Joinery shops, garages and small machine shops run air tools, cylinders and blow guns from one compressor. Their demand swings through the day, and a machine that idles or restarts all day wastes current and wears out. They need a closed, floor-standing, variable speed screw compressor that follows the demand and can run a whole shift.

It stands in the workshop near people, with its back against a wall and 600 mm free at each end. Daily checks and filter changes are done from the front. The air may carry traces of oil. Wood dust and summer heat are normal. A fork truck brings it in on a pallet. Opening any cover that needs no screwdriver must stop the drive, and the mains must be lockable off. We plan 1,500 machines a year.

| Need | Target or limit |
|---|---|
| Delivery at 10 bar | at least 1,700 l/min |
| Lowest steady delivery | 1,000 l/min or less |
| Oil left in the air | at most 5 mg/m³ |
| Supply | 400 V three-phase, 50 Hz, 32 A fuses |
| Room temperature | up to 40 °C |
| Pressure relief | 12.5 bar; all vessels tested at 1.5 times that |
| Floor plan, over all handles and ports | within a 1200 × 800 mm pallet |
| Height | at most 1,100 mm |
| Mass | at most 300 kg |
| Noise at 1 m | at most 75 dB(A) |
| Air end bearings at full load | at least 15,000 h |
| Air connection | ISO 228 G3/4, female |
| Forks | 125 × 45 mm, 400 mm between centres |
| Factory cost | at most 4,500 euros |

# The design

**What 32 A and 1,700 litres ask for**

1. **Oil-injected, single stage.** The brief allows traces of oil, so oil can seal, cool and lubricate the rotors. Dry rotors would need timing gears and a second stage, which the cost aim rules out.

2. **Fast, small rotors.** At 3,000 rpm and 88% filling, 1,700 l/min needs 0.64 litres a turn and about 43 Nm. I run up to 4,700 rpm instead. Rotors of 89 and 72 mm with 5 and 6 lobes, 122 mm long, displace 0.457 litres a turn: 0.457 × 4,700 × 0.88 = 1,890 l/min. The torque is then about 30.3 Nm, and a 15 kW motor in IEC frame 132 gives 30.5 Nm at 29 A.

3. **An inverter sets the speed.** At 2,100 rpm the delivery is 0.457 × 2,100 × 0.88 = 845 l/min. Below that the intake valve shuts, the tank vents and the machine stops.

**Motor and air end in one line**

4. **Direct coupling.** A belt on a 100 mm pulley pulls with 30.5 / 0.05 = 610 N, and tension roughly doubles that on the rotor's shaft end. A jaw coupling adds no such load and needs no tensioning. Motor, bell and air end are 704 mm long in line, which suits a 1,000 mm cabinet.

5. **The tank carries the air end.** The separator tank lies flat, and the air end is bolted to its rear riser. An upright tank would need a separate stand for the air end and a pipe between them. Tank, air end and motor form one rigid unit on four rubber mounts, so the coupling stays in line.

**Holding 0.05 mm at the rotor ends**

6. **Iron castings, joined metal to metal.** Casing, discharge housing, end cover and bell are sand-cast grey iron. Sealant replaces gaskets at their joints, since at the discharge housing a gasket's thickness would enter the 0.05 mm end gap. Shims set that gap. Dowel holes are reamed through the mated castings.

7. **Milled rotors.** The rotors are C45, with ball-milled flanks and ground journals. Milling saves profile grinding, and I accept a 0.08 mm gap between the lobes and some leakage.

8. **Bearings.** Rollers take the radial load and four-point ball bearings the thrust. The male thrust is estimated at 2.2 kN. For the QJ305, (42.5 / (1.07 × 2.2))³ × 10⁶ / (60 × 4,700) gives about 21,000 h.

**Moving oil without a pump**

9. **Tank pressure drives the oil.** A minimum pressure valve holds the tank at about 4 bar before air enters the line: 125 N of spring on a 20 mm seat is 125 / 314 = 0.4 MPa. Oil flows through a dip tube, cooler, thermostat and filter back to the rotors and bearings. A pump would add a drive and a seal.

10. **Spin-on cans.** A baffle in the tank takes out most of the oil and a bought separator can takes the rest. The can is rated for 2 m³/min. This is cheaper than a vessel of our own with a bolted lid, and both cans are reached from the front.

11. **Tank walls.** The shell is P355, 4 mm thick. At 12.5 bar the hoop stress is 1.25 × 190 / (2 × 4) = 30 MPa. Tripled at the riser holes it is 90 MPa, against a yield of 355. The flat ends are 16 mm thick: 1.24 × 1.25 × (93 / 16)² = 52 MPa, or about 105 at the central port. The seams at the ends, where the shell bends too, and at the loaded rear riser have yet to be worked out, fatigue included.

**Cooling with the back to a wall**

12. **Air in at the left, out at the right.** A cooler in the back would blow on the wall. Air enters through three washable mats, and a partition makes the fan and the motor draw from this clean side. The air then crosses the machine room and leaves through the cooler in the right end. The price is that the cooler gets air already warmed by the motor. One inlet mat of 360 × 620 mm would run into the main switch and the mains cable when it is drawn out toward the front. Three of 396 × 188 mm pass above and below them and keep the area: 3 × 0.396 × 0.188 = 0.22 m².

13. **One brazed core for oil and air.** Seven tubes cool the oil and one cools the air. Headers and tubes are aluminium extrusions. The headers' wide walls are 10 mm thick over a 53 mm span, with tube slots taking 6.1 of every 29 mm: 1.25 × 53² / (2 × 10²) × 29 / 22.9 = 22 MPa at 12.5 bar. Brazed and welded metal yields at an estimated 65.

**A quiet box that a fork truck can lift**

14. **Sheet thickness.** The base is folded from 3 mm sheet, with 150 × 55 mm fork pockets. Walls and panels are 1.5 mm. The housing has about 4.9 m² of this sheet, so 3 mm throughout would add 4.9 × 1.5 × 7.85 = 58 kg and pass 300 kg. Foam of 15 and 20 mm lines the rear and the two service panels.

15. **Covers.** The door and the front service panel open with a key and no screwdriver, so each has a safety switch. Either switch, or the stop button, drops the inverter's torque and two contactors. The other panels are screwed on. The padlockable main switch sits in the left wall.

**Processes for 1,500 a year**

- Sheet parts: laser cut and bent. This volume does not pay for press tools for panels of this size.
- Air end castings: sand cast, with cored rooms and at least 1.5° draft.
- Intake valve body and cap: gravity die cast in A356. They are small enough for a permanent die.
- Separator head and filter head: milled from 6061 blocks. Their crossing bores are drilled from outside.
- Cooler duct, headers and tubes: sawn from extrusions, so each needs a constant section.
- Controller bezel and back: moulded in ABS, with drafted walls.
- Bought: motor, fans, inverter, switchgear, coupling, bearings, seals, cans, hoses, sensors, valves, locks and hinges.

**Order of assembly**

1. Weld base and tank, and test the tank at 19 bar. Set mounts, tank and pedestal.
2. Mesh the rotors and slide them into the casing. Fit discharge housing, bearings, shims, nuts and end cover, then bell and shaft seal.
3. Bolt the air end to its riser. Slide the motor on and draw it up with four tie rods.
4. Fit the intake valve, the separator head and its can.
5. Fit the partition with the fan, then electrical box, rear panel and roof.
6. Hang the cooler and filter head from the roof. Connect pipe, hoses and cables.
7. Fit left panel, door and fascia. Fill with 4.3 litres of oil, close the service panels, since the safety switch keeps the drive off until then, and test.

**Check against the brief**

| Target | Verdict |
|---|---|
| 1,700 l/min at 10 bar | To be tested; works out at 1,890 |
| 1,000 l/min or less | To be tested; works out at 845 |
| Oil in the air | To be tested |
| 32 A supply | To be tested; estimated at 29 A |
| 40 °C room | To be tested over a whole shift and with wood dust in the mats; oil estimated at 94 °C, trip at 110 °C; the inverter warms its box by 12 K, so its maker must confirm 29 A at 52 °C |
| Relief and vessel test | 12.5 bar valve fitted; tank and cooler to be tested at 19 bar; the bought cans are rated for 14 bar, and their supplier has yet to prove the test |
| 1200 × 800 mm | Met: 1,046 × 735 over switch handle, outlet, stop button and screws |
| Height 1,100 mm | Met: 1,000 |
| Mass 300 kg | To be weighed; estimated at 250 |
| 75 dB(A) | To be tested |
| Bearings 15,000 h | Male thrust bearing 21,000 h by calculation; the female one and the four roller bearings still to be calculated, and the set to be tested |
| G3/4 outlet | Met: female thread in the cooler's outlet boss |
| Forks | Met: pockets 150 × 55 for forks of 125 × 45, 400 between centres |
| Filter changes from the front | Met: both cans come out at the front, and so does the air filter from behind the separator can: the panel's opening begins 512 mm from the left end and the can 703 mm, which leaves 703 − 512 = 191 mm for its 130 mm housing. The three inlet mats on the left panel slide out toward the front: the upper one passes 754 − 749 = 5 mm above the main switch's plate, the lower two at least 565 − 536 = 29 mm below the mains cable's gland. A cable that hangs down leaves them room, since the gland holds it 22 mm off the panel and the mats are 10 mm thick. The soft foam gives way to the panel's screw heads, which stand 3 mm proud. For daily checks, the oil's sight glass and filler are on the tank's front, behind the service panel |
| Covers stop the drive, lockable mains | Provided; the safety circuit to be tested |
| 4,500 euros | Not costed; served by direct drive, milled rotors, spin-on cans and sheet parts without press tools |

**Weak spots that stay open**

- The torque margin is under 1%: 30.3 of 30.5 Nm. A tight air end or a clogged separator will make the controller cut the top speed. For 1,700 l/min it may fall to 1,700 / (0.457 × 0.88) = 4,230 rpm, where 15 kW gives 33.9 Nm; the real torque must be measured before release.
- Milled flanks leak more than ground ones, and this costs most at low speed.
- The intake valve needs about 2 bar in the tank to be held shut against the suction, so the controller must stop the motor before the tank has vented that far.

design.py (build123d, millimetres) builds the pieces and their assembly, and ends with product, the parts list, where each made piece names the folder of its shop programs. Its other words: bodies: what moves as one, the first standing still; joins: how the copies of a body hold; joints: a tree, each at 0 in the pose drawn; after: joints that move first; holds_by: the pair that keeps a setting, or hand, or load; loose: taken away before the rest moves; stops: copies that meet at the end of a range; couples: gears, screws, belts and cables; springs: their two ends; order: each copy with the way it comes from, and how far; show: about six seconds of the product at work; bends: pressed aside as the other moves; yearly: how many are made in a year; spec: the ratings, loads, sizes and flows of such a product; drives: what moves each axis; tools: tool points with their payload; harnesses: wires and cables with their ends, holds and runs, cut to length; fills: oil, gas, sand, potting or vacuum in a vessel, not drawn; tolerances: datums, sizes and fits that matter, by piece. Part 1 of 7:

FILE: design.py
"""Oil-injected rotary screw compressor: 15 kW, 10 bar, direct drive, speed set by an inverter."""

import cmath
import math

from build123d import *


X, Y, Z = Vector(1, 0, 0), Vector(0, 1, 0), Vector(0, 0, 1)
ORIGIN = Vector(0, 0, 0)
CUT = Mode.SUBTRACT

# ---------------------------------------------------------------- standards
PITCH = {4: 0.7, 5: 0.8, 6: 1, 8: 1.25, 10: 1.5}
DRILLED, BORED, SEAT = "drilled", "bored H7", "bored H7, with a lead-in"  # steps of a hole; a number there is a thread's pitch
SPOT_FACE, LEAD_IN = 4, 0.7  # most metal over a spot face; chamfer of a seat
DRAFT, DIE_DRAFT = 1.5, 2  # in sand, in a gravity die
CIRCLIP = {25: (23.9, 4.4, 3, 4.2), 20: (19, 4, 2.6, 3.4)}  # DIN 471: groove, height of the lugs, width of the back, gap
CIRCLIP_T, CIRCLIP_SLOT = 1.2, 1.3
FACE_GROOVE, GROOVE_W, GROOVE_DEEP = (4, 2.3), 2.7, 1.65  # width and depth for a 3 mm O-ring in a face, and for a 2 mm one in a piston
CLEARANCE = {4: 4.5, 5: 5.5, 6: 6.6, 8: 9, 10: 11}
PANEL_HOLE = 7  # ISO 273 coarse, for the panels' M6 screws
GLAND_HOLE = {16: 16.5, 25: 25.5}  # for metric cable glands
LOCK_HOLE, LOCK_FLATS, BUTTON_HOLE = 22.5, 20.2, 22.4  # for a quarter-turn latch; for a 22 mm control device, IEC 60947-5-1
BUTTON_NOTCH, BUTTON_LUG = (3.2, 24.1), (3, 12.6)  # against turning: the notch's width and size across the hole; the device's lug, width and reach
CLINCH = {5: (6.4, 8.7, 2), 6: (8.7, 11, 4)}  # clinch nut: hole, body, height
PIPE = {  # ISO 228: major diameter, pitch, tap drill, port depth, seat, stud length, across flats, bore
    "G1/8": (9.73, 0.907, 8.8, 8.5, 17, 7, 14, 5),
    "G1/4": (13.16, 1.337, 11.8, 12.5, 21, 10, 17, 7),
    "G1/2": (20.96, 1.814, 19, 14.5, 33, 12, 27, 13),
    "G3/4": (26.44, 1.814, 24.5, 16.5, 38, 14, 32, 17),
}

# ---------------------------------------------------------------- cabinet, from its front left corner on the floor
LENGTH, DEPTH, HEIGHT = 1000, 700, 1000
SHEET, BASE_SHEET = 1.5, 3
DECK, EAVES = 120, 961  # top of the base, underside of the roof
FLANGE = 25
SKID, END_LIP = 110, 32
FORK_X, FORK_W, FORK_Z = (225, 625), 150, (20, 75)
LIP_HOLE_Y, LIP_HOLE_Z = (75, 625), 99
LEFT_FRONT, LEFT_LIP_Y = 215, (235, 625)  # the left panel laps the electrical box behind the mains cable, and comes off without it
GUSSET_X, GUSSET_W, GUSSET_D, GUSSET_LIP = (145, 855), 35, 77, 22
STIFFENER_X, STIFFENER_W, STIFFENER_H, STIFFENER_INSET = (360, 775), 60, 28, 10
ANCHORS, ANCHOR_HOLE = [(x, y) for x in (30, LENGTH - 30) for y in (45, DEPTH - 45)], 12
ANCHORS += [(x, y) for x in GUSSET_X for y in (SKID - 18, DEPTH - SKID + 18)]  # for the pallet's bolts
ROOF_SLOPE, ROOF_LIP, ROOF_LEDGE_X = 38, 20, 65
FRONT_LIP_X, REAR_LIP_X = (534, 935), (228, 935)
ROOF_PIN, ROOF_PINS = (8, 16), [(986, 60), (986, 622)]
LIP_PINS = {"Small lip pin": (540, 4, 30), "Large lip pin": (630, 8, 24)}  # behind the front lip: x, diameter and length
REAR_FOOT_X, REAR_HEAD_X, REAR_SCREW_Y = (56, 96, 500, 904, 944), (130, 500, 870), 686
FOAM = 20
SERVICE_W, SERVICE_H, SERVICE_DEEP = 456, 838, 20  # the front service panel, between the door and the side panel
LOCK_INSET = 44  # from a panel's edge
SERVICE_LOCKS = [(SERVICE_W / 2, SERVICE_H - LOCK_INSET), (SERVICE_W - LOCK_INSET, 110)]  # they catch behind the roof's lip and the side panel's jamb
JAMB, JAMB_Z = 18, (190, 274)
TONGUE_Z, TONGUE_W, TONGUE_Y, TONGUE_REACH, TONGUE_FOOT = (120, 520), 30, 33.5, 62, (8, 40)  # at its left edge two tongues go into the electrical box's wall
SERVICE_AT = Vector(512, 0, 122)  # its lower left corner when it is fitted
SERVICE_LEAN, SIDE_LEAN = 2, 4.5
SIDE_LINING, SERVICE_LINING, ROOF_SEAL = (640, 460, FOAM), (SERVICE_W - 110, 750, 15), (FOAM, 620, HEIGHT - SHEET - EAVES)  # the seal as it lies, pressed by a third
SIDE_Z, SIDE_FLANGE, SIDE_LIP = (DECK - END_LIP, EAVES - 0.5), 30, 11  # the left and right panels
GRILLE_W, GRILLE_PITCH, GRILLE_COLUMNS, PIN_SLOT = 106, 112, 5, (42, 10, 4.5)  # in the right one

DOOR_X, DOOR_Z, DOOR_DEEP = (3, 510), (122, 758.5), 18
DOOR_SEAL, SEAL_LAP = (8, 6), 1  # the door's rim presses a third into it
FASCIA_Z = (761, 960)
FASCIA_SCREWS = [(x, z) for x in (11.5, 498.5) for z in (772, 950)]
HINGE_AXIS, HINGE_Z, HINGE_H, HINGE_FOOT, DOOR_SWING = (8, 3), (211, 669.5), 30, 9, 120
HINGE_TAPS, HINGE_FOOT_T = [(4.5, -10), (4.5, 10)], 4  # M4 in the frame leaf's foot: x and z from the hinge's middle
HINGE_SCREWS = [(HINGE_AXIS[0] + u, z + v) for z in HINGE_Z for u, v in HINGE_TAPS]
LOCK_X, LOCK_Z, LOCK_DEEP, DOOR_GRIP, PANEL_GRIP = 457, (170, 710), 18, 32, 23.5
CAM_SLOT, CAM_SLOT_RISE = (7, 56), 8  # in the box's wall
VENT, VENT_PITCH, VENT_AT, VENTS = (21.5, 18), (31.5, 25), (308, 188), (7, 2)
STOP_AT = (441.5, 861)
CONTROLLER = Vector(250, 0, 861)

BOX_FRONT, BOX_BACK = 22, 255  # electrical box
HINGE_REACH = BOX_FRONT - HINGE_AXIS[1]
BOX_RIGHT, BOX_KNEE, BOX_CORNER = 478, 62, 330  # its right wall runs in at a slant
SLANT = Vector(BOX_RIGHT - BOX_CORNER, BOX_KNEE - BOX_BACK).normalized()
SLANT_START = Vector(BOX_RIGHT, BOX_KNEE) + SLANT.cross(Z) * SHEET
BOX_FLOOR_SCREWS = [(40, 60), (430, 60), (40, 200), (290, 200)]
BOX_ROOF_SCREWS = [(110, 33), (450, 33)]
BOX_GLANDS = [(115, 165), (160, 150)]  # signals, motor: x and z
FAN_GLAND = (280, 900)
BOX_FAN, BOX_FAN_SIZE, BOX_FAN_SCREW, BOX_FAN_HUB = Vector(85, BOX_BACK, 898), (120, 38), 52.5, 50  # draws the inverter's 450 W out with a rise of 12 K
BOX_FAN_LEAD, BOX_GROMMET = Vector(60, 36, -38), (168, 860)
AIR_SLOT, AIR_SLOT_PITCH = 7, 10  # in the box's grilles: no finger passes
FLOOR_INLET_AT, FLOOR_INLET, FLOOR_MAT = (250, 112), (150, 120), (130, 160)  # filtered air from under the deck
SILL, TRANSOM_Z, TRANSOM_BACK = 12, (748, 773), 52  # the door's frame below and above
TRANSOM_TIES, TIE_SLOT, TIE_SLOT_Y = range(70, 400, 80), (7, 2.5), 36  # the control loom lies in the transom
MAIN_SWITCH, MAIN_SWITCH_BLOCK, HANDLE_PLATE = Vector(SHEET, 112, 717), (42, 54, 46), (64, 6)  # in the left wall; a screwdriver reaches it between two rails
EARTH_STUDS = [(Vector(165, BOX_BACK, 935), Y), (Vector(2 * SHEET, 175, 305), X), (Vector(2 * SHEET, 90, 260), X), (Vector(85, SHEET, 260), Y)]  # on the box for roof, rails and door; the door's
BASE_EARTH, EARTH_WINDOW = (85, 130), 44  # the base's stud stands up through the box's floor
STUD_FLANGE, LUG_SEAT, TIE_MOUNT_H = 0.8, 2.4, 6
FAN_CABLE, MOTOR_CABLE, MAINS_CABLE, SENSOR_CABLE, SENSOR_BUNDLE, BUS_CABLE = 6.4, 13.9, 16.6, 4, 13, 5
CLIP_W, CLIP_LEGS, CLIP_REACH, CLIP_LINING = 15, 2, 9, 2.8  # DIN 3016 clips for M6: from the screw to the cable's side; band and rubber
WIRE_DUCT, WIRE_DUCT_AT = (25, 30, 225), Vector(2 * SHEET, 72, 410)  # for the signal wires: width, height and length
DOOR_SWITCH = Vector(400, 62, 610)  # top of its back
SWITCH_W, SWITCH_SEAT, SWITCH_SCREWS, SWITCH_SETTING = 31, 28, [(-10, -33), (10, -33)], 4  # EN 50047; both switches are set in slots
PANEL_SWITCH = Vector(BOX_RIGHT - SHEET, 44, 360)  # on the box's wall, head down; the service panel's key forces its contacts open as it leaves
SWITCH_LENGTH, SWITCH_KEY, KEY_AT, KEY_DEEP = 96, (16, 3), 14, 21.5  # the key's width and thickness, its place from the head, and how far it goes in
PLATE_Y, PLATE_X, PLATE_Z = 245, (12, 326), (225, 835)  # face of the mounting plate
PLATE_SCREWS = [(x, z) for x in (26, 312) for z in (238, 822)]
RAIL_X, RAIL_LENGTH, RAIL_Z, RAIL_HOLES = 122.5, 145, (285, 440, 620, 790), (-55, 55)
RAIL_DEEP, RAIL_FACE = 7.5, 5.5  # the rail's face, from the plate and from a unit's back
ENTRY, ENTRY_AT = 8, 0.55  # a wire's entry into a unit: its size, and its place as a share of the shoulder's depth
END_SCREW = (15, 16)  # place and length of an end stop's screw, which bears on the rail's flange
INVERTER_AT, INVERTER = (260, 480), (125, 400, 212)
INVERTER_KEYPAD, INVERTER_SCREEN = Vector(14, 176, 206), ((0, -46), 60, 54)  # the middle of the keypad's top edge
INVERTER_SEAMS = [[(-45, 188), (-45, -29), (14, -70), (14, -200)], [(-25, 188), (-25, -43)]]
INVERTER_CLAMPS = {  # underneath: across, from the plate, poles, and the way of their row
    "feed": (-30, 95, 3, X), "earth": (-8, 95, 1, X), "motor": (4, 155, 4, Y), "bus": (45, 60, 2, X), "torque": (-30, 62, 1, X),
}
SHIELD_X, SHIELD_Z, SHIELD_CLAMP, SHIELD_SCREWS = (272, 303), (226, 260), (106, 238), [(292, 233), (292, 253)]  # the plate that earths the motor cable's screen
INVERTER_HOLES = [(u, v) for u in (-49, 49) for v in (-209, 209)]

PARTITION_X, FAN_OPENING, MOTOR_OPENING = 211.5, 215, 268  # its face toward the machine room; both draw their air through it
PARTITION_SCREW_X, PARTITION_SCREW_Y, PARTITION_SCREW_Z = 197, (310, 640), (200, 880)
GROMMET, PARTITION_GROMMETS = 20, [(600, 540), (600, 490)]  # motor, signals: y and z
LEFT_SCREW_Z, LEFT_SCREW_Y = (200, 880), LEFT_LIP_Y[0]
PREFILTER_AT, PREFILTER = [(476, z) for z in (220, 442, 848)], (188, 396)  # outside the left panel: the cooling air draws them on to the grilles; they slide out to the front, below the mains cable and above the main switch
INLET_SLOT, INLET_PITCH, INLET_SLOTS = (178, 20), (188, 28), (2, 6)  # behind each mat
VENT_MAT, MAT = (226, 68), 10
MAT_FRAME, FRAME_PLAY = 5, 0.5  # a frame keeps the floor mat flat against the draught
FRAMED_MAT = *(side - 2 * (MAT_FRAME + FRAME_PLAY) for side in FLOOR_MAT), MAT - FRAME_PLAY
GUIDE_T, GUIDE_FOOT, GUIDE_LIP, PREFILTER_GUIDE, VENT_GUIDE = 1, 16, 12, 170, 40
SUPPLY_GLAND = (125, 580)  # in the left wall: y and z
DECK_SCREWS = [(PARTITION_SCREW_X, y) for y in PARTITION_SCREW_Y] + BOX_FLOOR_SCREWS + [(x, REAR_SCREW_Y) for x in REAR_FOOT_X]
ROOF_SCREWS = BOX_ROOF_SCREWS + [(x, REAR_SCREW_Y) for x in REAR_HEAD_X]
REAR_SCREWS = [(PARTITION_SCREW_X, z) for z in PARTITION_SCREW_Z] + [(15, z) for z in LEFT_SCREW_Z]
LEFT_SCREWS = [(y, LIP_HOLE_Z) for y in LEFT_LIP_Y] + [(LEFT_SCREW_Y, z) for z in LEFT_SCREW_Z]

# ---------------------------------------------------------------- controller, from the middle of its back, z toward the user
BEZEL, BEZEL_TOP, BEZEL_H, BEZEL_RIM, BEZEL_WALL = (312, 172), (230, 126), 18, 4, 2.5
BEZEL_SEAMS, SEAM_W, SEAM_DEEP = ((-119, -86), (42, 14)), 1, 0.6  # each arc's place at the edges and in the middle
KEYPAD, SCREEN, SCREEN_AT = (202, 105), (95, 54), (-37, 9)
KEYPAD_Z, KEYPAD_TAIL = BEZEL_H - 1.5, (60, -13)
KEYS = [(81, 6 - 19 * k) for k in range(3)]
BEZEL_BOSSES = [(u, v) for u in (-112, 112) for v in (-45, 45)]
BOARD, BOARD_Z, BOSS_CORE = (184, 96), -4, 4.5
BOARD_HOLES = [(u, v) for u in (-86, 86) for v in (-42, 42)]
BOARD_CUTOUT, BOARD_T, BOARD_R, BOARD_HOLE = (196, 108), 1.6, 2, 3.2
SOCKETS = {  # the board's sockets, pin by pin
    "J1": ["+24V", "0V"],
    "J2": ["VFIELD", "LINE", "VFIELD", "TANK", "VFIELD", "VENT", "VFIELD", "LOAD", "HEAT", "0V", "PTC", "0V"],
    "J3": ["VFIELD", "FAN", "READY", "ARM", "RUN", "0V"],
    "J4": ["BUS_A", "BUS_B", "0V"],
    "J5": ["+5V", "TXD", "RXD", "0V"],
    "J6": ["KEY1", "KEY2", "KEY3", "0V"],
}
PLUG_ROW, PLUG_WINDOW, BACK_H, BACK_WALL, BACK_FLANGE, BOSS_HOLE = 36, (150, 22), 28, 2, (240, 122), 4

# ---------------------------------------------------------------- fan, from the partition, z toward the machine room
FAN = Vector(PARTITION_X, 454, 788)
FAN_D, FAN_EYE, FAN_BLADES = 280, 190, 11
STRAP_ANGLE, STRAP_W, STRAP_SPAN, STRAP_H, STRAP_T = 30, 40, 354, 138.5, 3
STRAP_FOOT_R, FAN_SCREW_R, INLET_SCREW_R = 192, 29, 122
STRAP_HUB, STRAP_EYE, LEAD_HOLE = (92, 32, 88), 32, 10  # the strap widens under the motor: lengths at the strap and at the rim, and width
FAN_LEAD = (33, 45)  # radius and angle at which the cable leaves the motor

# ---------------------------------------------------------------- separator tank, from the middle of its front face
TANK = Vector(750, 170, 250)
TANK_LENGTH, TANK_END_D, TANK_END_T, SHELL_D, SHELL_WALL = 392, 200, 16, 194, 4
TANK_RIM = 6  # the rest of each end goes into the shell, and backs the seam
ROOT_GAP, ROOT_FACE = 2, 0.8  # the shell is bevelled at 45 degrees and stands off the rim on a land, so that the seam goes through the whole wall
SHELL_Y = (TANK_RIM + ROOT_GAP, TANK_LENGTH - TANK_RIM - ROOT_GAP)
RISER_D, RISER_WALL, RISER_FOOT = 42.4, 3.2, 84
FRONT_RISER, REAR_RISER = Vector(0, 101, 168), Vector(0, 319, 136)  # tops of their flanges
RISER_FLANGE, RISER_FLANGE_T, RISER_BOLT, WELD_NECK = 80, 10, 29, (58, 9)
FILL_PORT, SWITCH_PORT, DRAIN_PORT = Vector(-67, 0, -10), Vector(-40, 0, 60), Vector(0, 0, -80)
BAFFLE_Y, BAFFLE_T, DIP_TUBE = 255, 3, (30, 2, 100)  # the tube's diameter, wall and length
BAFFLE_EDGE, BAFFLE_WINDOWS, BAFFLE_WINDOW = -65, [(-55, 25), (55, 25)], (40, 36, 8)  # the oil passes below, the air through the windows
RISER_HOLE, RISER_BORE = RISER_D + 0.2, RISER_D - 2 * RISER_WALL
MOUNT_D, MOUNT_H = 40, 30
TANK_MOUNTS = [(835, 213), (835, 458)]
FOOT_W, FOOT_T, FOOT_SOLE = 40, 3, (-80, 112)
FOOT_LEFT, FOOT_RIGHT = [(-68, -72)], [(88, -50), (93.5, -35.5)]  # its legs, up to the shell: x and z

# ---------------------------------------------------------------- drive, from the male rotor's axis at the discharge face
DRIVE = Vector(790, 426, 473)
CENTRES, MALE_LOBES, FEMALE_LOBES = 63, 5, 6
MALE_D, FEMALE_D, ROTOR_LENGTH, WRAP = 89, 72, 122, 300  # 0.457 litres a turn: 1.9 m3/min at top speed, and 30.3 N m at 10 bar with all losses
MALE_PITCH_R = CENTRES * MALE_LOBES / (MALE_LOBES + FEMALE_LOBES)
RACK_FLANK, MALE_TIP, FEMALE_TIP = 18.5, 3, 2.5  # width of the leading flank on the generating rack; radii of the trailing tips
LOBE_GAP, TIP_GAP, END_GAP, INLET_GAP = 0.08, 0.07, 0.05, 0.2
ROTOR_LEAD = (ROTOR_LENGTH - END_GAP) * 360 / WRAP * FEMALE_LOBES / MALE_LOBES  # of the female rotor
MALE_BORE, FEMALE_BORE = MALE_D + 2 * TIP_GAP, FEMALE_D  # the female rotor is smaller all round by LOBE_GAP
MALE_BEARING, FEMALE_BEARING = (25, 52, 15), (20, 47, 14)  # NU205, NU204
MALE_THRUST, FEMALE_THRUST = (25, 62, 17), (20, 47, 14)  # QJ305, QJ204; under 2.2 kN at top speed the male one lasts 21,000 hours
THRUST_ROOM, THRUST_PIN, THRUST_SLOT = 1, (3, 8, 5.5), (3.5, 2.5, 3)  # their outer rings are free all round, and a pin in a slot keeps each from turning
RING_SHIMS = {"Male": (63, 45), "Female": (48, 40)}  # under those rings, chosen to leave each 0.02 of play at most under the cover
MALE_NECK, FEMALE_NECK, NECK_PLAY, SEAT_FIT = 31, 26, 0.15, 0.01  # bearing seats k5
MALE_NUT, FEMALE_NUT = (25, 1.5, 38, 12), (20, 1, 32, 10)  # lock nuts: thread, pitch, outside, width
CASING_LENGTH, HOUSING_LENGTH, SHIM = 168, 43, 0.5  # the shims between the inner rings are chosen to set END_GAP
GASKET_SHEET, GASKET = 1, 0.8  # as cut, and as pressed
MALE_INLET_SEAT, FEMALE_INLET_SEAT = 2 - CASING_LENGTH, -CASING_LENGTH  # outer faces of the inlet bearings
BARREL, WAIST = (53, 52), (50, 44)  # outside radii round both rotors, on the casing and on the discharge housing
INLET_FLANGE_D, INLET_FLANGE_T, CASING_WALL, SCREW_RIB, BLEND = 200, 12, 8, 8.5, 4
RUN_OUT = 10  # the casing is blended this far beyond its joint faces
JACKET = [(83, -146), (79, -70), (62.5, RUN_OUT)]  # its outer wall round the male rotor: radius and x
FEMALE_FLANGE = (58, 24)  # radius and length
COLLAR = [(66.5, -5), (63, 12), (40, 20)]  # carries the casing's wall on into the discharge housing: radius and x
JACKET_ROOMS = [(48, 272, -32), (250, 312, -78)]  # from angle to angle, and as far as this x: they keep clear of the outlet
INTAKE_ROOM = (78, 10)  # under the intake valve: diameter, and the wall above it
SUCTION_X, FEMALE_RELIEF = (2 - ROTOR_LENGTH, 38 - ROTOR_LENGTH), (84, 26, -16)  # the inlet port; round the female rotor its diameter, length and lower edge
JACKET_FRONT, INLET_WALL = -143, 7  # where the suction room begins; between the rotors and the inlet bearings' rooms
PASSAGE, PASSAGE_DEEP = [(65, -42), (65, -54), (37, -54), (37, -42)], 48  # from the discharge port to the outlet: y and z
AXIAL_PORT = [(28, -33.5), (18, -33), (9, -27), (27.5, -7), (32, -21), (40, -21), (44.5, -5), (50, -14), (60, -20), (50, -33), *PASSAGE]  # volume ratio 4.2
RADIAL_PORT, PORT_DEEP = [(29, -33), (37, -19), (49, -32), *PASSAGE], (7, 5)  # depths of the axial and the radial port
COVER_X = HOUSING_LENGTH
COVER_Y = 27  # middle of the end cover
COVER_T, COVER_BOSS, COVER_DOME, COVER_WALL = 9.5, 15, 35.5, 9
COVER_ARROW = [(0, -12), (7, -1), (2.5, -1), (2.5, 11), (-2.5, 11), (-2.5, -1), (-7, -1)]  # cast on, for the way of turning
COVER_SCREWS = [(COVER_Y + y, z) for y, z in ((-56, 45), (0, 50), (56, 45), (83, 0), (48, -48.5), (0, -50), (-48, -48.5), (-83, 0))]
DOWELS, DOWEL_DEEP = [(-47, 25), (101, 25)], 10
BELL_DOWELS, BELL_DOWEL = [(22, 70), (-45, -58)], (8, 20)  # they line the bell, and so the motor, up with the male rotor
OIL_GALLERY, OIL_DRAIN, JET_LENGTH = (82, -39), (37, 19), 6
OIL_GROOVE = (6, 3)  # width and depth, in the end cover and the bell
GALLERY_FEED, SEAL_FEED = (OIL_GALLERY, (70, -14)), ((47, 0), (22, 0))  # from the gallery to the female bearing, and on to the male one
INJECTION_PORT, SCAVENGE_PORT, PROBE_PORT, PORT_BOSS = Vector(-63, 125, -35), Vector(-36, 125, 4), Vector(-29, 101, -74), 20
LIMIT_PORT, PROBE_REACH = PROBE_PORT - X * 22, 35  # the temperature switch stands beside the probe, and both reach into the outlet
INTAKE_SEAT, INTAKE_FLANGE, INTAKE_BOLT, INTAKE_BORE = Vector(-80, 27, 87), 100, 40, 62
OUTLET_SEAT, OUTLET_PAD, OUTLET_BORE, OUTLET_GROOVE = TANK + REAR_RISER - DRIVE, 78, 34, 48
LIFTING_BOSS = Vector(-153, 20, 105)  # M10 for an eye bolt
BELL_END, BELL_WALL, BELL_D, LUG_RIM = -CASING_LENGTH, 12, (216, 211), 10  # diameters at the lugs and half way
BELL_SCREW_R, BELL_SCREW_ANGLES = 74, (45, 100, 155, 205, 260, 305)
SEAL, SEAL_FLANGE, SEAL_SCREW_R = (25, 40, 7), (92, 5), 39
MOTOR_X, MOTOR_LENGTH, MOTOR_LUG, LUG_T, MOTOR_SPIGOT = -270, 245, 81, 13, 200
MOTOR_D, MOTOR_FINS, SHIELD_T = 206, (17.5, 122, 4), 12  # fins: pitch, reach of the middle one, count to each side of it
TERMINAL_BOX, TERMINAL_LID, MOTOR_GLAND = (-116, -4, 112, 139), (-100, 84, 148, 179), Vector(-62, 56, 121)  # from x to x, width and height
BLIND_PLUGS, LIFTING_EYE, MOTOR_PADS = [(-77, 164), (-44, 164)], Vector(-144, 0, 152), (Vector(-11, 123, 0), Vector(-150, 123, 0))
TIE_ROD = 272
MOTOR_H, MOTOR_FEET, MOTOR_FOOT_X, MOTOR_FOOT_T = 132, 216, (-218, -40), 16  # IEC 132M feet
COUPLING_X, COUPLING_D, COUPLING_HUB, COUPLING_GAP = -277, 65, 35, 20  # jaw coupling 28
MOTOR_SHAFT, ROTOR_SHAFT = 38, 24
KEYWAY = {38: (10, 8, 5), 24: (8, 7, 4)}  # DIN 6885: width, height, depth in the shaft
KEY_LENGTH = 28
PEDESTAL_X, PEDESTAL_SPAN, PEDESTAL_MOUNT, PEDESTAL_TOE, PEDESTAL_T = DRIVE.X + MOTOR_X + MOTOR_FOOT_X[0], 260, 146, 163, 6
EARTH_STUDS += [(Vector(PEDESTAL_X, DRIVE.Y - PEDESTAL_SPAN / 2, 215), -Y), (Vector(240, 275, DECK), Z)]  # a strap bridges the rubber mounts
EARTH_STUDS += [(Vector(2 * SHEET, 110, 900), X), (Vector(70, SHEET, 900), Y)]  # the fascia's strap
EARTH_STUDS += [(Vector(*BASE_EARTH, DECK), Z), (Vector(165, 340, HEIGHT - SHEET), -Z)]  # base and roof
MOUNTS = [*TANK_MOUNTS, *((PEDESTAL_X, DRIVE.Y + s * PEDESTAL_MOUNT) for s in (-1, 1))]

# ---------------------------------------------------------------- valves and filters
INTAKE = DRIVE + INTAKE_SEAT
INTAKE_H, INTAKE_FLANGE_T, INTAKE_D, INTAKE_GROOVE = 42, 10, 76, 74
INTAKE_LIFT, INTAKE_PISTON, CYLINDER_Z, CONTROL_PORT = 10, 25, (4, 26), Vector(0, -49, 11)  # 2 bar in the tank hold it shut against the suction
BLEED_R, BLEED_THREAD, BLEED_BORE = 16.8, 6, 2.5  # the check valve in the poppet's disc
POPPET_POCKET, CHECK_POCKET = 10, 5.5  # for the springs
POPPET_NOSE, POPPET_DISC, INTAKE_BRIDGE = (17, 5), (50, 4), (12, 70, 16)  # the poppet's stop and its disc; the bridge that carries its cylinder
LIP_GROOVE, LIP_SEAL_H, LIP_SEAL_Z = (INTAKE_PISTON - 6, 2.8), 2.55, 22  # diameter and width, for the piston's lip seal
INTAKE_CAP_SCREW, CAP_T, CAP_EAR, THROAT = 28, 6, 13, 44
SEAT_D, POPPET_TOP = 71, INTAKE_H - GASKET_SHEET
FILTER_NECK, NECK_Z = 50, (22, 40)  # for the air filter
BLOCK = TANK + FRONT_RISER  # separator head
BLOCK_H, BLOCK_GALLERY_Y, BLOCK_GALLERY_Z, BLOCK_GROOVE = 70, -21, 30, 65
VALVE_BOSS_D, VALVE_BOSS_Y = 35, -58
VALVE_SEAT_Y, VALVE_SEAT_D, VALVE_BORE, VALVE_LIFT = -13, 20, 24, 6  # minimum pressure valve
VALVE_ROOM, VALVE_THREAD, VALVE_STEM = (28, 12), (27, 1.5), 8  # diameter and length of the room round the poppet
VALVE_CAP_AT, VALVE_CAP_END, VALVE_CAP_FLATS = VALVE_SEAT_Y - VALVE_BOSS_Y, 62, 30  # from the seat
VALVE_CAP_HEX, VALVE_CAP_STUD, CAP_BORES = 6, 10, (20, 3)  # lengths of hexagon and stud; spring room and vent
CHECK_DISC, CHECK_BUTTON, POPPET_HEAD, CHECK_SPRING_AT, POPPET_END = (23, 11, 1.5), (12.4, 2), 4.5, 7, 19
PISTON_NECK, PISTON_SKIRT, PISTON_GROOVE, PISTON_END = 13, 16, 19, 26
SAFETY_PORT, PLUG_PORT = Vector(40, 20, 56), Vector(28, -40, 58)
CONTROL_AIR_ANGLE, CONTROL_NIPPLE = 65, 65
PILOT_PORT = Vector(-40, 0, BLOCK_GALLERY_Z)  # control air for the intake valve: clean air from the tank's side of the check valve
SIGHT_PORT, VENT_PORT, HEAD_CLIP = Vector(-40, 0, 52), Vector(0, 40, BLOCK_GALLERY_Z), Vector(-40, 20, 30)
CAN_WELL, SEPARATOR_WELL, FILTER_WELL = 58, 6, 3  # the rooms that feed the cans: diameter and depths
SPIGOT_RING, SPIGOT_STUD, SEPARATOR_FLATS, FILTER_FLATS = (29, 24.3, 2), 11.5, 30, 22
STANDPIPE, STANDPIPE_SEAT, STANDPIPE_SHANK, STANDPIPE_Z = (16, 1.5), 15.5, 9, (-27, 60)
FILTER = Vector(820, 195, 865)  # underside of the oil filter head
FILTER_H, THERMOSTAT_X, THERMOSTAT_Z = 45, 23, 21
THERMOSTAT_LIFT, THERMOSTAT_TRAVEL = 11, 14  # at 85 C, and with room for the wax to swell on until the machine trips at 110 C
FILTER_FRONT, FILTER_BACK, FILTER_LEFT, FILTER_ARM, FILTER_BEVEL = -55, 62, -26, 42, 8
FILTER_SEAT = (74, 8)
SLEEVE_BORE, SLEEVE_Z, THERMOSTAT_FLOOR = 20, (12, 34), 72  # from the head's back face
BYPASS_PORT, CLEAN_PORT = Vector(54, 22, THERMOSTAT_Z), Vector(-9, FILTER_BACK, THERMOSTAT_Z)
FILTER_SCREWS = [(42, 0), (42, 50)]
SPRINGS = {  # wire, outside diameter, active coils, free and fitted length
    "Intake spring": (0.6, 9, 18, 55, 30),  # 3 N shut, 4.5 N open
    "Valve spring": (2.5, 18, 6, 39, 32),  # 125 N on the seat: opens at 4 bar
    "Check spring": (0.5, 5, 14, 25, 15),
    "Thermostat spring": (1.5, 15.5, 7, 50, 38),
}
SEPARATOR_CAN, OIL_CAN = (93, 222, 24, 1.5), (76, 165, 19.05, 1.588)  # diameter, height, thread and pitch: M24 x 1.5 and 3/4-16 UNF
SEPARATOR_DOME, OIL_DOME = (16, 14), (1, 7)  # rise and knuckle radius
OIL_PIPE_D, OIL_PIPE_WALL, OIL_PIPE_BEND = 18, 2, 32

# ---------------------------------------------------------------- cooler, from its inner front bottom corner
COOLER = Vector(932, 50, 625)
COOLER_T, COOLER_L, DUCT_H, HEADER_W = 65, 640, 60, 40
COOLER_WALL, HEADER_END, BORE_R = 10, 6, 3  # wide walls, the headers' narrow ones, corners: 23 MPa at 12.5 bar, where metal that is brazed and welded yields at 65
TUBES, TUBE_H, TUBE_W, FIN_H, FIN_T = 8, 6, 56, 23, 0.2
FIN_PITCH, FIN_COUNT, FIN_DEEP = 1.2, 466, 62  # 2000 m3/h of air take 12 kW from 20 l/min of oil that is 50 K warmer: 94 C in a room at 40 C
AIR_TUBES = 1  # the lowest cools the air, the others the oil
ROW = TUBE_H + FIN_H
CORE_H, TOP_PLATE = TUBES * ROW + 4, 4  # the headers end 4 above the top tube
COOLER_H = DUCT_H + CORE_H + TOP_PLATE
DUCT_BORE, HEADER_BORE = (COOLER_T - 2 * COOLER_WALL, DUCT_H - 2 * COOLER_WALL), (COOLER_T - 2 * HEADER_END, HEADER_W - 2 * COOLER_WALL)
DIVIDER_T, BRAZE_GAP, SLOT_DEEP = 6, 0.05, COOLER_WALL + BORE_R  # tubes and dividers stand in milled slots
DUCT_DIVIDER_Y, HEADER_DIVIDER_Z = 75, AIR_TUBES * ROW + FIN_H / 2
AIR_PILOT, OIL_PILOT, PILOT_LENGTH = 25, 19, 4
AIR_BOSS, OIL_BOSS = (38, 26), (32, 22)  # diameter, height
AIR_PORT_Z, OUTLET_Y, OIL_IN_Z, OIL_OUT_Z = 30, 612, 160, 261
OUTLET_AT, OUTLET_HOLE = (COOLER.Y + OUTLET_Y, COOLER.Z + AIR_PORT_Z), 44
CORE_MIDDLE = (COOLER.Y + COOLER_L / 2, COOLER.Z + DUCT_H + CORE_H / 2)
COOLER_RAIL, INNER_RAIL, RAIL_H, RAIL_T, RAIL_INSET, RAIL_NUT = 526, 410, 25, 5, 40, 15
COOLER_SEAL = 2  # the side panel bears on the rails, which stand 1.5 proud of the core
ELBOW_REACH, ELBOW_RISE = 33, 18
AIR_HOSE, OIL_HOSE = (22, 68), (21, 78)  # outside diameter, length of a straight end


# ================================================================ features
def along(at, way, x_way=None):
    """The place at a point, with z along a way."""
    way = Vector(way)
    return Plane(Vector(at), x_dir=x_way or (Y if abs(way.X) > 0.9 else X), z_dir=way).location


def across(axis, at):
    """The sketch plane square to an axis: y, z for "x"; x, z for "y"; x, y for "z"."""
    return {"x": Plane.YZ.offset(at), "y": Plane.XZ.offset(-at), "z": Plane.XY.offset(at)}[axis]


def polar(r, angle):
    return r * math.cos(math.radians(angle)), r * math.sin(math.radians(angle))


def square(half):
    return [(u, v) for u in (-half, half) for v in (-half, half)]


def pull(sketch, axis, start, end, mode=Mode.ADD, taper=0):
    """Extrudes a flat sketch along an axis."""
    way = {"x": X, "y": Y, "z": Z}[axis] * math.copysign(1, end - start)
    extrude(across(axis, start) * sketch, abs(end - start), dir=way, taper=taper, mode=mode)


def outline(points, r=0):
    with BuildSketch() as shape:
        with BuildLine():
            Polyline(*points, close=True)
        make_face()
        if r:
            fillet(shape.vertices(), r)
    return shape.sketch


def rounds(places, d):
    with BuildSketch() as shape:
        with Locations(*places):
            Circle(d / 2)
    return shape.sketch


def windows(places, w, h, r=0):
    with BuildSketch() as shape:
        with Locations(*places):
            RectangleRounded(w, h, r) if r else Rectangle(w, h)
    return shape.sketch


def grown(sketch, by):
    return Sketch([Face(sketch.face().outer_wire().offset_2d(by))]) if by else sketch


def grid(at, pitch, count):
    return [(at[0] + (i - (count[0] - 1) / 2) * pitch[0], at[1] + (k - (count[1] - 1) / 2) * pitch[1]) for i in range(count[0]) for k in range(count[1])]


def block(x0, x1, y0, y1, z0, z1, mode=Mode.ADD):
    with Locations(((x0 + x1) / 2, (y0 + y1) / 2, (z0 + z1) / 2)):
        Box(abs(x1 - x0), abs(y1 - y0), abs(z1 - z0), mode=mode)


def drafted(x0, x1, y0, y1, root, tip, r, draft=DRAFT, mode=Mode.ADD):
    """A cast block along z that has these sizes at its tip and grows toward its root."""
    grow, middle = abs(tip - root) * math.tan(math.radians(draft)), [((x0 + x1) / 2, (y0 + y1) / 2)]
    loft([across("z", z) * windows(middle, x1 - x0 + 2 * g, y1 - y0 + 2 * g, r + g) for z, g in ((root, grow), (tip, 0))], ruled=True, mode=mode)


def rod(at, way, d, length, mode=Mode.ADD):
    with Locations(along(at, way)):
        Cylinder(d / 2, length, align=(Align.CENTER, Align.CENTER, Align.MIN), mode=mode)


def hexagon(at, way, flats, length, mode=Mode.ADD):
    with BuildSketch(Plane(along(at, way))) as shape:
        RegularPolygon(flats / 2, 6, major_radius=False)
    extrude(shape.sketch, length, mode=mode)


def turned(profile, at=ORIGIN, way=Z, mode=Mode.ADD):
    """Revolves a closed profile of (radius, height) points, or a sketch of it."""
    shape = profile if isinstance(profile, Sketch) else outline(profile)
    revolve(along(at, way) * (Plane.XZ * shape), Axis(Vector(at), Vector(way)), mode=mode)


def stepped(start, *steps, bore=0):
    """The profile of a shaft or sleeve: each step is a diameter and the height at which it ends."""
    points = [(bore / 2, start)]
    for d, end in steps:
        points += [(d / 2, points[-1][1]), (d / 2, end)]
    return points + [(bore / 2, points[-1][1])]


def ease(piece, size, *rims):
    """Chamfers the round edges about z that are given by diameter and height."""
    circles = piece.edges().filter_by(GeomType.CIRCLE)
    chamfer([edge for edge in circles if any(abs(2 * edge.radius - d) + (edge.arc_center - Z * z).length < 1e-3 for d, z in rims)], size)


def inside_corners(piece):
    """The sharp edges at which two faces of a casting close on each other."""
    rims = [(face, face.edges()) for face in piece.faces()]

    def hollow(edge):
        normals = [face.normal_at(edge @ 0.5) for face, rim in rims if edge in rim]
        return len(normals) == 2 and normals[0].dot(normals[1]) < 0.9 and piece.is_inside(edge @ 0.5 + (normals[0] - normals[1]) * 0.05)

    return piece.edges().filter_by(hollow)


def blend(body, r=BLEND):
    """Fillets the seam that the last feature has left."""
    fillet(body.edges(Select.NEW), r)


def rounded(sketch, *corners):
    """Fillets corners of a sketch in work, each given as a point near it and a radius."""
    for at, r in corners:
        fillet(sketch.vertices().sort_by_distance(at)[0], r)


def slope(height, draft=DRAFT):
    return height * math.tan(math.radians(draft))


def boss(at, way, d, height, draft=DRAFT):
    """A cast boss that has this diameter at its tip."""
    turned([(0, 0), (d / 2 + slope(height, draft), 0), (d / 2, height), (0, height)], at, way)


def at_x(x, places):
    return [Vector(x, y, z) for y, z in places]


def at_z(z, places):
    return [Vector(x, y, z) for x, y in places]


def tapped(d, depth):
    """The steps of a blind metric thread, drilled three pitches deeper."""
    return (d, depth, PITCH[d]), (round(d - PITCH[d], 1), depth + 3 * PITCH[d], DRILLED)


def ported(size):
    """The steps of an ISO 228 port with its spot face."""
    d, pitch, core, depth, seat = PIPE[size][:5]
    return (seat, 0), (d, depth, pitch), (core, depth + round(2 * pitch))


def lead_in(d):
    return min(LEAD_IN, d / 20)


def sink(holes):
    """Cuts a table of holes. A row gives places, the way into the metal, and steps of diameter, depth and kind; a step with no kind has a flat floor."""
    for places, way, *steps in holes:
        points = [(0, -SPOT_FACE if steps[0][1] == 0 else 0)]
        for d, depth, *kind in steps:
            top, mouth = points[-1][1], lead_in(d)
            points += [(d / 2 + mouth, top), (d / 2, top + mouth)] if SEAT in kind else [(d / 2, top)]
            points.append((d / 2, depth))
        for at in places:
            turned([*points, (0, depth + 0.3 * d * (DRILLED in kind))], at, way, CUT)


def face_groove(at, d):
    """An O-ring's groove in a face that looks down; d is its mean diameter."""
    width, depth = FACE_GROOVE
    turned(stepped(0, (d + width, depth), bore=d - width), at, mode=CUT)


def fold_section(path, t):
    """The section of a folded sheet: the metal lies left of the path, and each bend has an inside radius of t."""
    points = [Vector(*p) for p in path]
    ways = [(b - a).normalized() for a, b in zip(points, points[1:])]
    lefts = [Vector(-w.Y, w.X) for w in ways]
    mitres = [lefts[0], *((a + b) / (1 + a.dot(b)) for a, b in zip(lefts, lefts[1:])), lefts[-1]]
    others = [p + m * t for p, m in zip(points, mitres)]
    with BuildSketch() as shape:
        add(outline(points + others[::-1]))
        for k in range(1, len(points) - 1):
            outer, inner = (points[k], others[k]) if ways[k - 1].cross(ways[k]).Z > 0 else (others[k], points[k])
            fillet(shape.vertices().sort_by_distance(inner)[0], t)
            fillet(shape.vertices().sort_by_distance(outer)[0], 2 * t)
    return shape.sketch


def fold(path, axis, start, end, t=SHEET):
    pull(fold_section(path, t), axis, start, end)


def tray(x0, x1, z0, z1, deep):
    """A panel with its face on y = 0 and four flanges folded back, closed at the corners."""
    bend = 2 * SHEET
    fold([(x0, deep), (x0, 0), (x1, 0), (x1, deep)], "z", z0 + bend, z1 - bend)
    fold([(deep, z1), (0, z1), (0, z0), (deep, z0)], "x", x0 + bend, x1 - bend)
    for x in (x0, x1 - SHEET):
        block(x, x + SHEET, bend + SHEET, deep, z0, z1)


def pipe_run(points, bend, d, bore=0, mode=Mode.ADD):
    """A pipe through corner points, with round bends."""
    with BuildLine() as path:
        FilletPolyline(*points, radius=bend)
    with BuildSketch(Plane(along(points[0], Vector(points[1]) - Vector(points[0])))) as ring:
        Circle(d / 2)
        if bore:
            Circle(bore / 2, mode=CUT)
    sweep(ring.sketch, path.wire(), mode=mode)


# ================================================================ base and housing
DECK_HOLES = [(at_z(DECK, DECK_SCREWS), -Z, (CLINCH[6][0], BASE_SHEET, DRILLED))]


def make_base():
    t = BASE_SHEET
    with BuildPart() as base:
        fold([(DEPTH - SKID, 0), (DEPTH, 0), (DEPTH, DECK), (0, DECK), (0, 0), (SKID, 0)], "x", 0, LENGTH, t)
        relief = SHEET + 2 * t
        for x in (0, LENGTH - relief):
            block(x, x + relief, 0, DEPTH, DECK - 2 * t, DECK, CUT)
        fold([(LENGTH - SHEET, DECK - END_LIP), (LENGTH - SHEET, DECK), (SHEET, DECK), (SHEET, DECK - END_LIP)], "y", 2 * t, DEPTH - 2 * t, t)
        for x in FORK_X:
            block(x, x + FORK_W, 0, DEPTH, *FORK_Z, CUT)
        pull(rounds(ANCHORS, ANCHOR_HOLE), "z", 0, t, CUT)
        for end, places in ((0, LEFT_LIP_Y), (LENGTH, LIP_HOLE_Y)):
            pull(rounds([(y, LIP_HOLE_Z) for y in places], CLINCH[6][0]), "x", LENGTH / 2, end, CUT)
        pull(rounds(MOUNTS, CLEARANCE[8]), "z", DECK - t, DECK, CUT)
        pull(windows([FLOOR_INLET_AT], *FLOOR_INLET, 3), "z", DECK - t, DECK, CUT)
        sink(DECK_HOLES)
    return base.part


def make_base_gusset():
    with BuildPart() as gusset:
        fold([(GUSSET_W / 2, 0), (GUSSET_W / 2, GUSSET_D), (-GUSSET_W / 2, GUSSET_D), (-GUSSET_W / 2, GUSSET_D - GUSSET_LIP)], "z", 0, DECK - 2 * BASE_SHEET, BASE_SHEET)
        for z, up in ((0, 1), (DECK - 2 * BASE_SHEET, -1)):  # clears the bends of the base
            pull(outline([(0, z), (2 * BASE_SHEET, z), (0, z + 2 * BASE_SHEET * up)]), "x", 0, GUSSET_W, CUT)
    return gusset.part


def make_deck_stiffener():
    half = STIFFENER_W / 2
    with BuildPart() as stiffener:
        fold([(half, -STIFFENER_H), (half, 0), (-half, 0), (-half, -STIFFENER_H)], "y", STIFFENER_INSET, DEPTH - STIFFENER_INSET, BASE_SHEET)
    return stiffener.part


def make_roof():
    bend = 2 * SHEET
    with BuildPart() as roof:
        fold([(DEPTH + SHEET, EAVES), (DEPTH + SHEET, HEIGHT), (ROOF_SLOPE, HEIGHT), (-4, EAVES), (BOX_FRONT - bend, EAVES)], "x", bend, LENGTH - bend)
        fold([(10, EAVES), (BOX_FRONT, EAVES), (BOX_FRONT, EAVES - ROOF_LIP)], "x", *FRONT_LIP_X)
        block(ROOF_LEDGE_X, BOX_RIGHT, 10, 44, EAVES, EAVES + SHEET)  # rests on the electrical box
        fold([(LENGTH - FLANGE, EAVES), (LENGTH, EAVES), (LENGTH, HEIGHT), (0, HEIGHT), (0, EAVES)], "y", ROOF_SLOPE + 2, DEPTH - SHEET)
        gable = outline([(3.5, EAVES + 2), (ROOF_SLOPE, EAVES + 2), (ROOF_SLOPE, EAVES + 5), (ROOF_SLOPE + 2, EAVES + 5), (ROOF_SLOPE + 2, HEIGHT - 4.5), (ROOF_SLOPE - 2, HEIGHT - 4.5), (3.5, EAVES + 4.5)])
        for x in (0, LENGTH - SHEET):
            pull(gable, "x", x, x + SHEET)
        pull(rounds(BOX_ROOF_SCREWS, CLINCH[6][0]), "z", EAVES, EAVES + SHEET, CUT)
        pull(rounds(ROOF_PINS, ROOF_PIN[0] + 0.1), "z", EAVES, EAVES + SHEET, CUT)
    return roof.part


def make_roof_pin():  # the side panel's slots go over it
    d, length = ROOF_PIN
    with BuildPart() as pin:
        turned(stepped(-length, (d, 0), (2 * d, 2)))
        chamfer(pin.edges().group_by(Axis.Z)[0], 1)
    return pin.part


def make_roof_rail():  # carries the roof on the rear panel
    lip = DEPTH - FLANGE - SHEET
    ledge = [(DEPTH, EAVES), (DEPTH, EAVES + FLANGE)]
    with BuildPart() as rail:
        fold([(lip + SHEET, EAVES), *ledge], "x", ROOF_LEDGE_X, REAR_LIP_X[0])
        fold([(lip, EAVES - ROOF_LIP), (lip, EAVES), *ledge], "x", *REAR_LIP_X)
        pull(rounds(ROOF_SCREWS, CLINCH[6][0]), "z", EAVES, EAVES + SHEET, CUT)
    return rail.part


def hanger_holes():
    """Where the cooler's inner rail is screwed to the hanger: y and z."""
    return [(COOLER.Y + COOLER_L / 2 + s * (INNER_RAIL / 2 - RAIL_INSET), COOLER.Z + COOLER_H + RAIL_NUT) for s in (-1, 1)]


def make_cooler_hanger():  # carries the cooler and, on its tab, the oil filter head
    t, x, top, low, middle = BASE_SHEET, COOLER.X, HEIGHT - SHEET, COOLER.Z + COOLER_H + 3, COOLER.Y + COOLER_L / 2
    shelf = FILTER.Z + FILTER_H
    with BuildPart() as hanger:
        fold([(x, low), (x, top), (x - 30, top)], "y", middle - INNER_RAIL / 2 + 10, middle + INNER_RAIL / 2 - 10, t)
        fold([(FILTER.X + 30, shelf), (x, shelf), (x, low)], "y", FILTER.Y - 12, FILTER.Y + FILTER_BACK, t)
        pull(rounds(hanger_holes(), PANEL_HOLE), "x", x - t, x, CUT)
        pull(rounds([(FILTER.X + u, FILTER.Y + v) for u, v in FILTER_SCREWS], PANEL_HOLE), "z", shelf, shelf + t, CUT)
    return hanger.part


def make_rear_panel():
    with BuildPart() as panel:
        fold([(DEPTH - FLANGE + 1, DECK), (DEPTH, DECK), (DEPTH, EAVES), (DEPTH - FLANGE + 1, EAVES)], "x", SHEET, LENGTH - SHEET)
        pull(rounds([(x, REAR_SCREW_Y) for x in REAR_FOOT_X], PANEL_HOLE), "z", DECK, DECK + SHEET, CUT)
        pull(rounds([(x, REAR_SCREW_Y) for x in REAR_HEAD_X], PANEL_HOLE), "z", EAVES - SHEET, EAVES, CUT)
        pull(rounds(REAR_SCREWS, PANEL_HOLE), "y", DEPTH - SHEET, DEPTH, CUT)
    return panel.part

def make_rear_lining():
    with BuildPart() as foam:
        block(PARTITION_X + 1, LENGTH - 12, DEPTH - SHEET - FOAM, DEPTH - SHEET, DECK + 7, EAVES - 8)
        block(COOLER.X - 75, LENGTH, 0, DEPTH, COOLER.Z - 2, EAVES, CUT)
    return foam.part


def make_left_panel():
    with BuildPart() as panel:
        block(0, SHEET, LEFT_FRONT, DEPTH - 3 * SHEET, *SIDE_Z)
        fold([(FLANGE, DEPTH - SHEET), (0, DEPTH - SHEET), (0, DEPTH - 20)], "z", DECK + 10, EAVES - 10)
        pull(windows([slot for at in PREFILTER_AT for slot in grid(at, INLET_PITCH, INLET_SLOTS)], *INLET_SLOT), "x", 0, SHEET, CUT)
        pull(rounds(LEFT_SCREWS, PANEL_HOLE), "x", 0, SHEET, CUT)
        pull(rounds(REAR_SCREWS, CLINCH[6][0]), "y", DEPTH - 2 * SHEET, DEPTH, CUT)
    return panel.part


def make_mat_guide(length):
    """A Z strip that a filter mat slides behind; it lies on z = 0 and reaches over toward +y."""
    with BuildPart() as guide:
        fold([(-GUIDE_FOOT, 0), (0, 0), (0, MAT), (GUIDE_LIP, MAT)], "x", -length / 2, length / 2, GUIDE_T)
    return guide.part


def make_pad(w, h, t):
    with BuildPart() as pad:
        block(-w / 2, w / 2, -h / 2, h / 2, 0, t)
    return pad.part


def make_mat_frame():
    w, h, t = FRAMED_MAT
    with BuildPart() as frame:
        add(make_pad(w + 2 * MAT_FRAME, h + 2 * MAT_FRAME, t))
        add(make_pad(w, h, t), mode=CUT)
    return frame.part


def make_partition():
    x, back = PARTITION_X, DEPTH - SHEET
    with BuildPart() as wall:
        fold([(x - FLANGE, BOX_BACK), (x, BOX_BACK), (x, back), (x - FLANGE, back)], "z", DECK + 6, EAVES - 4)
        fold([(x - FLANGE, DECK), (x, DECK), (x, DECK + 20)], "y", BOX_BACK + 28, DEPTH - FLANGE - 3)
        block(x - SHEET, x, BOX_BACK + 8, DEPTH - FLANGE - 3, EAVES - 10, EAVES)
        pull(rounds([(FAN.Y, FAN.Z)], FAN_OPENING), "x", x - SHEET, x, CUT)
        pull(rounds([(DRIVE.Y, DRIVE.Z)], MOTOR_OPENING), "x", x - SHEET, x, CUT)
        pull(rounds(PARTITION_GROMMETS, GROMMET), "x", x - SHEET, x, CUT)
        pull(rounds([(FAN.Y + u, FAN.Z + v) for u, v in fan_fixings()], CLINCH[6][0]), "x", x - SHEET, x, CUT)
        pull(rounds([(PARTITION_SCREW_X, z) for z in PARTITION_SCREW_Z], CLINCH[6][0]), "y", BOX_BACK, DEPTH, CUT)
        pull(rounds([(PARTITION_SCREW_X, y) for y in PARTITION_SCREW_Y], PANEL_HOLE), "z", DECK, DECK + SHEET, CUT)
    return wall.part


def rail_holes():
    """Where the side panel is screwed to the cooler's outer rails: y and z."""
    return [(COOLER.Y + COOLER_L / 2 + s * (COOLER_RAIL / 2 - RAIL_INSET), COOLER.Z + z) for z in (-RAIL_NUT, COOLER_H + RAIL_NUT) for s in (-1, 1)]


def make_side_panel():  # the right service panel, with the cooler's grille
    with BuildPart() as panel:
        block(-SHEET, 0, 2 * SHEET, DEPTH - 3 * SHEET, SIDE_Z[0], EAVES - 4)
        fold([(0, EAVES - 20), (0, SIDE_Z[1]), (-SIDE_FLANGE, SIDE_Z[1])], "y", 3 * SHEET, DEPTH - FLANGE)
        pull(windows([(-SIDE_FLANGE, y) for x, y in ROOF_PINS], *PIN_SLOT), "z", EAVES - 3, EAVES, CUT)
        fold([(-SIDE_FLANGE, 0), (0, 0), (0, DEPTH - SHEET), (-SIDE_LIP, DEPTH - SHEET)], "z", DECK + 4, EAVES - 4)
        block(-SIDE_FLANGE, 2 * SHEET - SIDE_FLANGE + 0.5, 0, SHEET, JAMB_Z[0] - 2, JAMB_Z[1] + 2, CUT)  # relief
        fold([(-SIDE_FLANGE - JAMB, BOX_FRONT), (-SIDE_FLANGE, BOX_FRONT), (-SIDE_FLANGE, 0), (-SIDE_FLANGE / 2, 0)], "z", *JAMB_Z)
        pull(windows(grid(CORE_MIDDLE, (GRILLE_PITCH, ROW), (GRILLE_COLUMNS, TUBES)), GRILLE_W, FIN_H), "x", -SHEET, 0, CUT)
        pull(rounds([OUTLET_AT], OUTLET_HOLE), "x", -SHEET, 0, CUT)
        pull(rounds([(y, LIP_HOLE_Z) for y in LIP_HOLE_Y] + rail_holes(), PANEL_HOLE), "x", -SHEET, 0, CUT)
    return panel.part


def make_cooler_seal():  # on the side panel: all the fan's air must go through the core
    with BuildPart() as seal:
        pull(windows([(CORE_MIDDLE[0], COOLER.Z + COOLER_H / 2)], COOLER_L, COOLER_H, 4), "x", 0, COOLER_SEAL)
        pull(windows([CORE_MIDDLE], COOLER_L - 2 * HEADER_W, CORE_H - 8, 2), "x", 0, COOLER_SEAL, CUT)
        pull(rounds([OUTLET_AT], AIR_BOSS[0]), "x", 0, COOLER_SEAL, CUT)
    return seal.part


def lock_holes(places):
    with BuildSketch() as shape:
        add(rounds(places, LOCK_HOLE))
        add(windows(places, LOCK_FLATS, LOCK_FLATS), mode=Mode.INTERSECT)
    return shape.sketch


def button_hole(u, v):
    width, over = BUTTON_NOTCH
    with BuildSketch() as shape:
        add(rounds([(u, v)], BUTTON_HOLE))
        add(windows([(u, v + (over - BUTTON_HOLE / 2) / 2)], width, over - BUTTON_HOLE / 2))
    return shape.sketch


def button_lug(up=1):
    width, reach = BUTTON_LUG
    block(-width / 2, width / 2, 0, up * reach, 0.1 - SHEET, 0)


def make_panel_tongue():  # welded into the service panel
    heel, toe = TONGUE_FOOT
    with BuildPart() as tongue:
        fold([(-TONGUE_REACH, TONGUE_Y), (heel, TONGUE_Y), (heel, SHEET), (toe, SHEET)], "z", -TONGUE_W / 2, TONGUE_W / 2, BASE_SHEET)
        chamfer(tongue.edges().filter_by(Axis.Y).group_by(Axis.X)[0], 4)
    return tongue.part


def make_service_panel():
    with BuildPart() as panel:
        tray(0, SERVICE_W, 0, SERVICE_H, SERVICE_DEEP)
        pull(lock_holes(SERVICE_LOCKS), "y", 0, SHEET, CUT)
    return panel.part
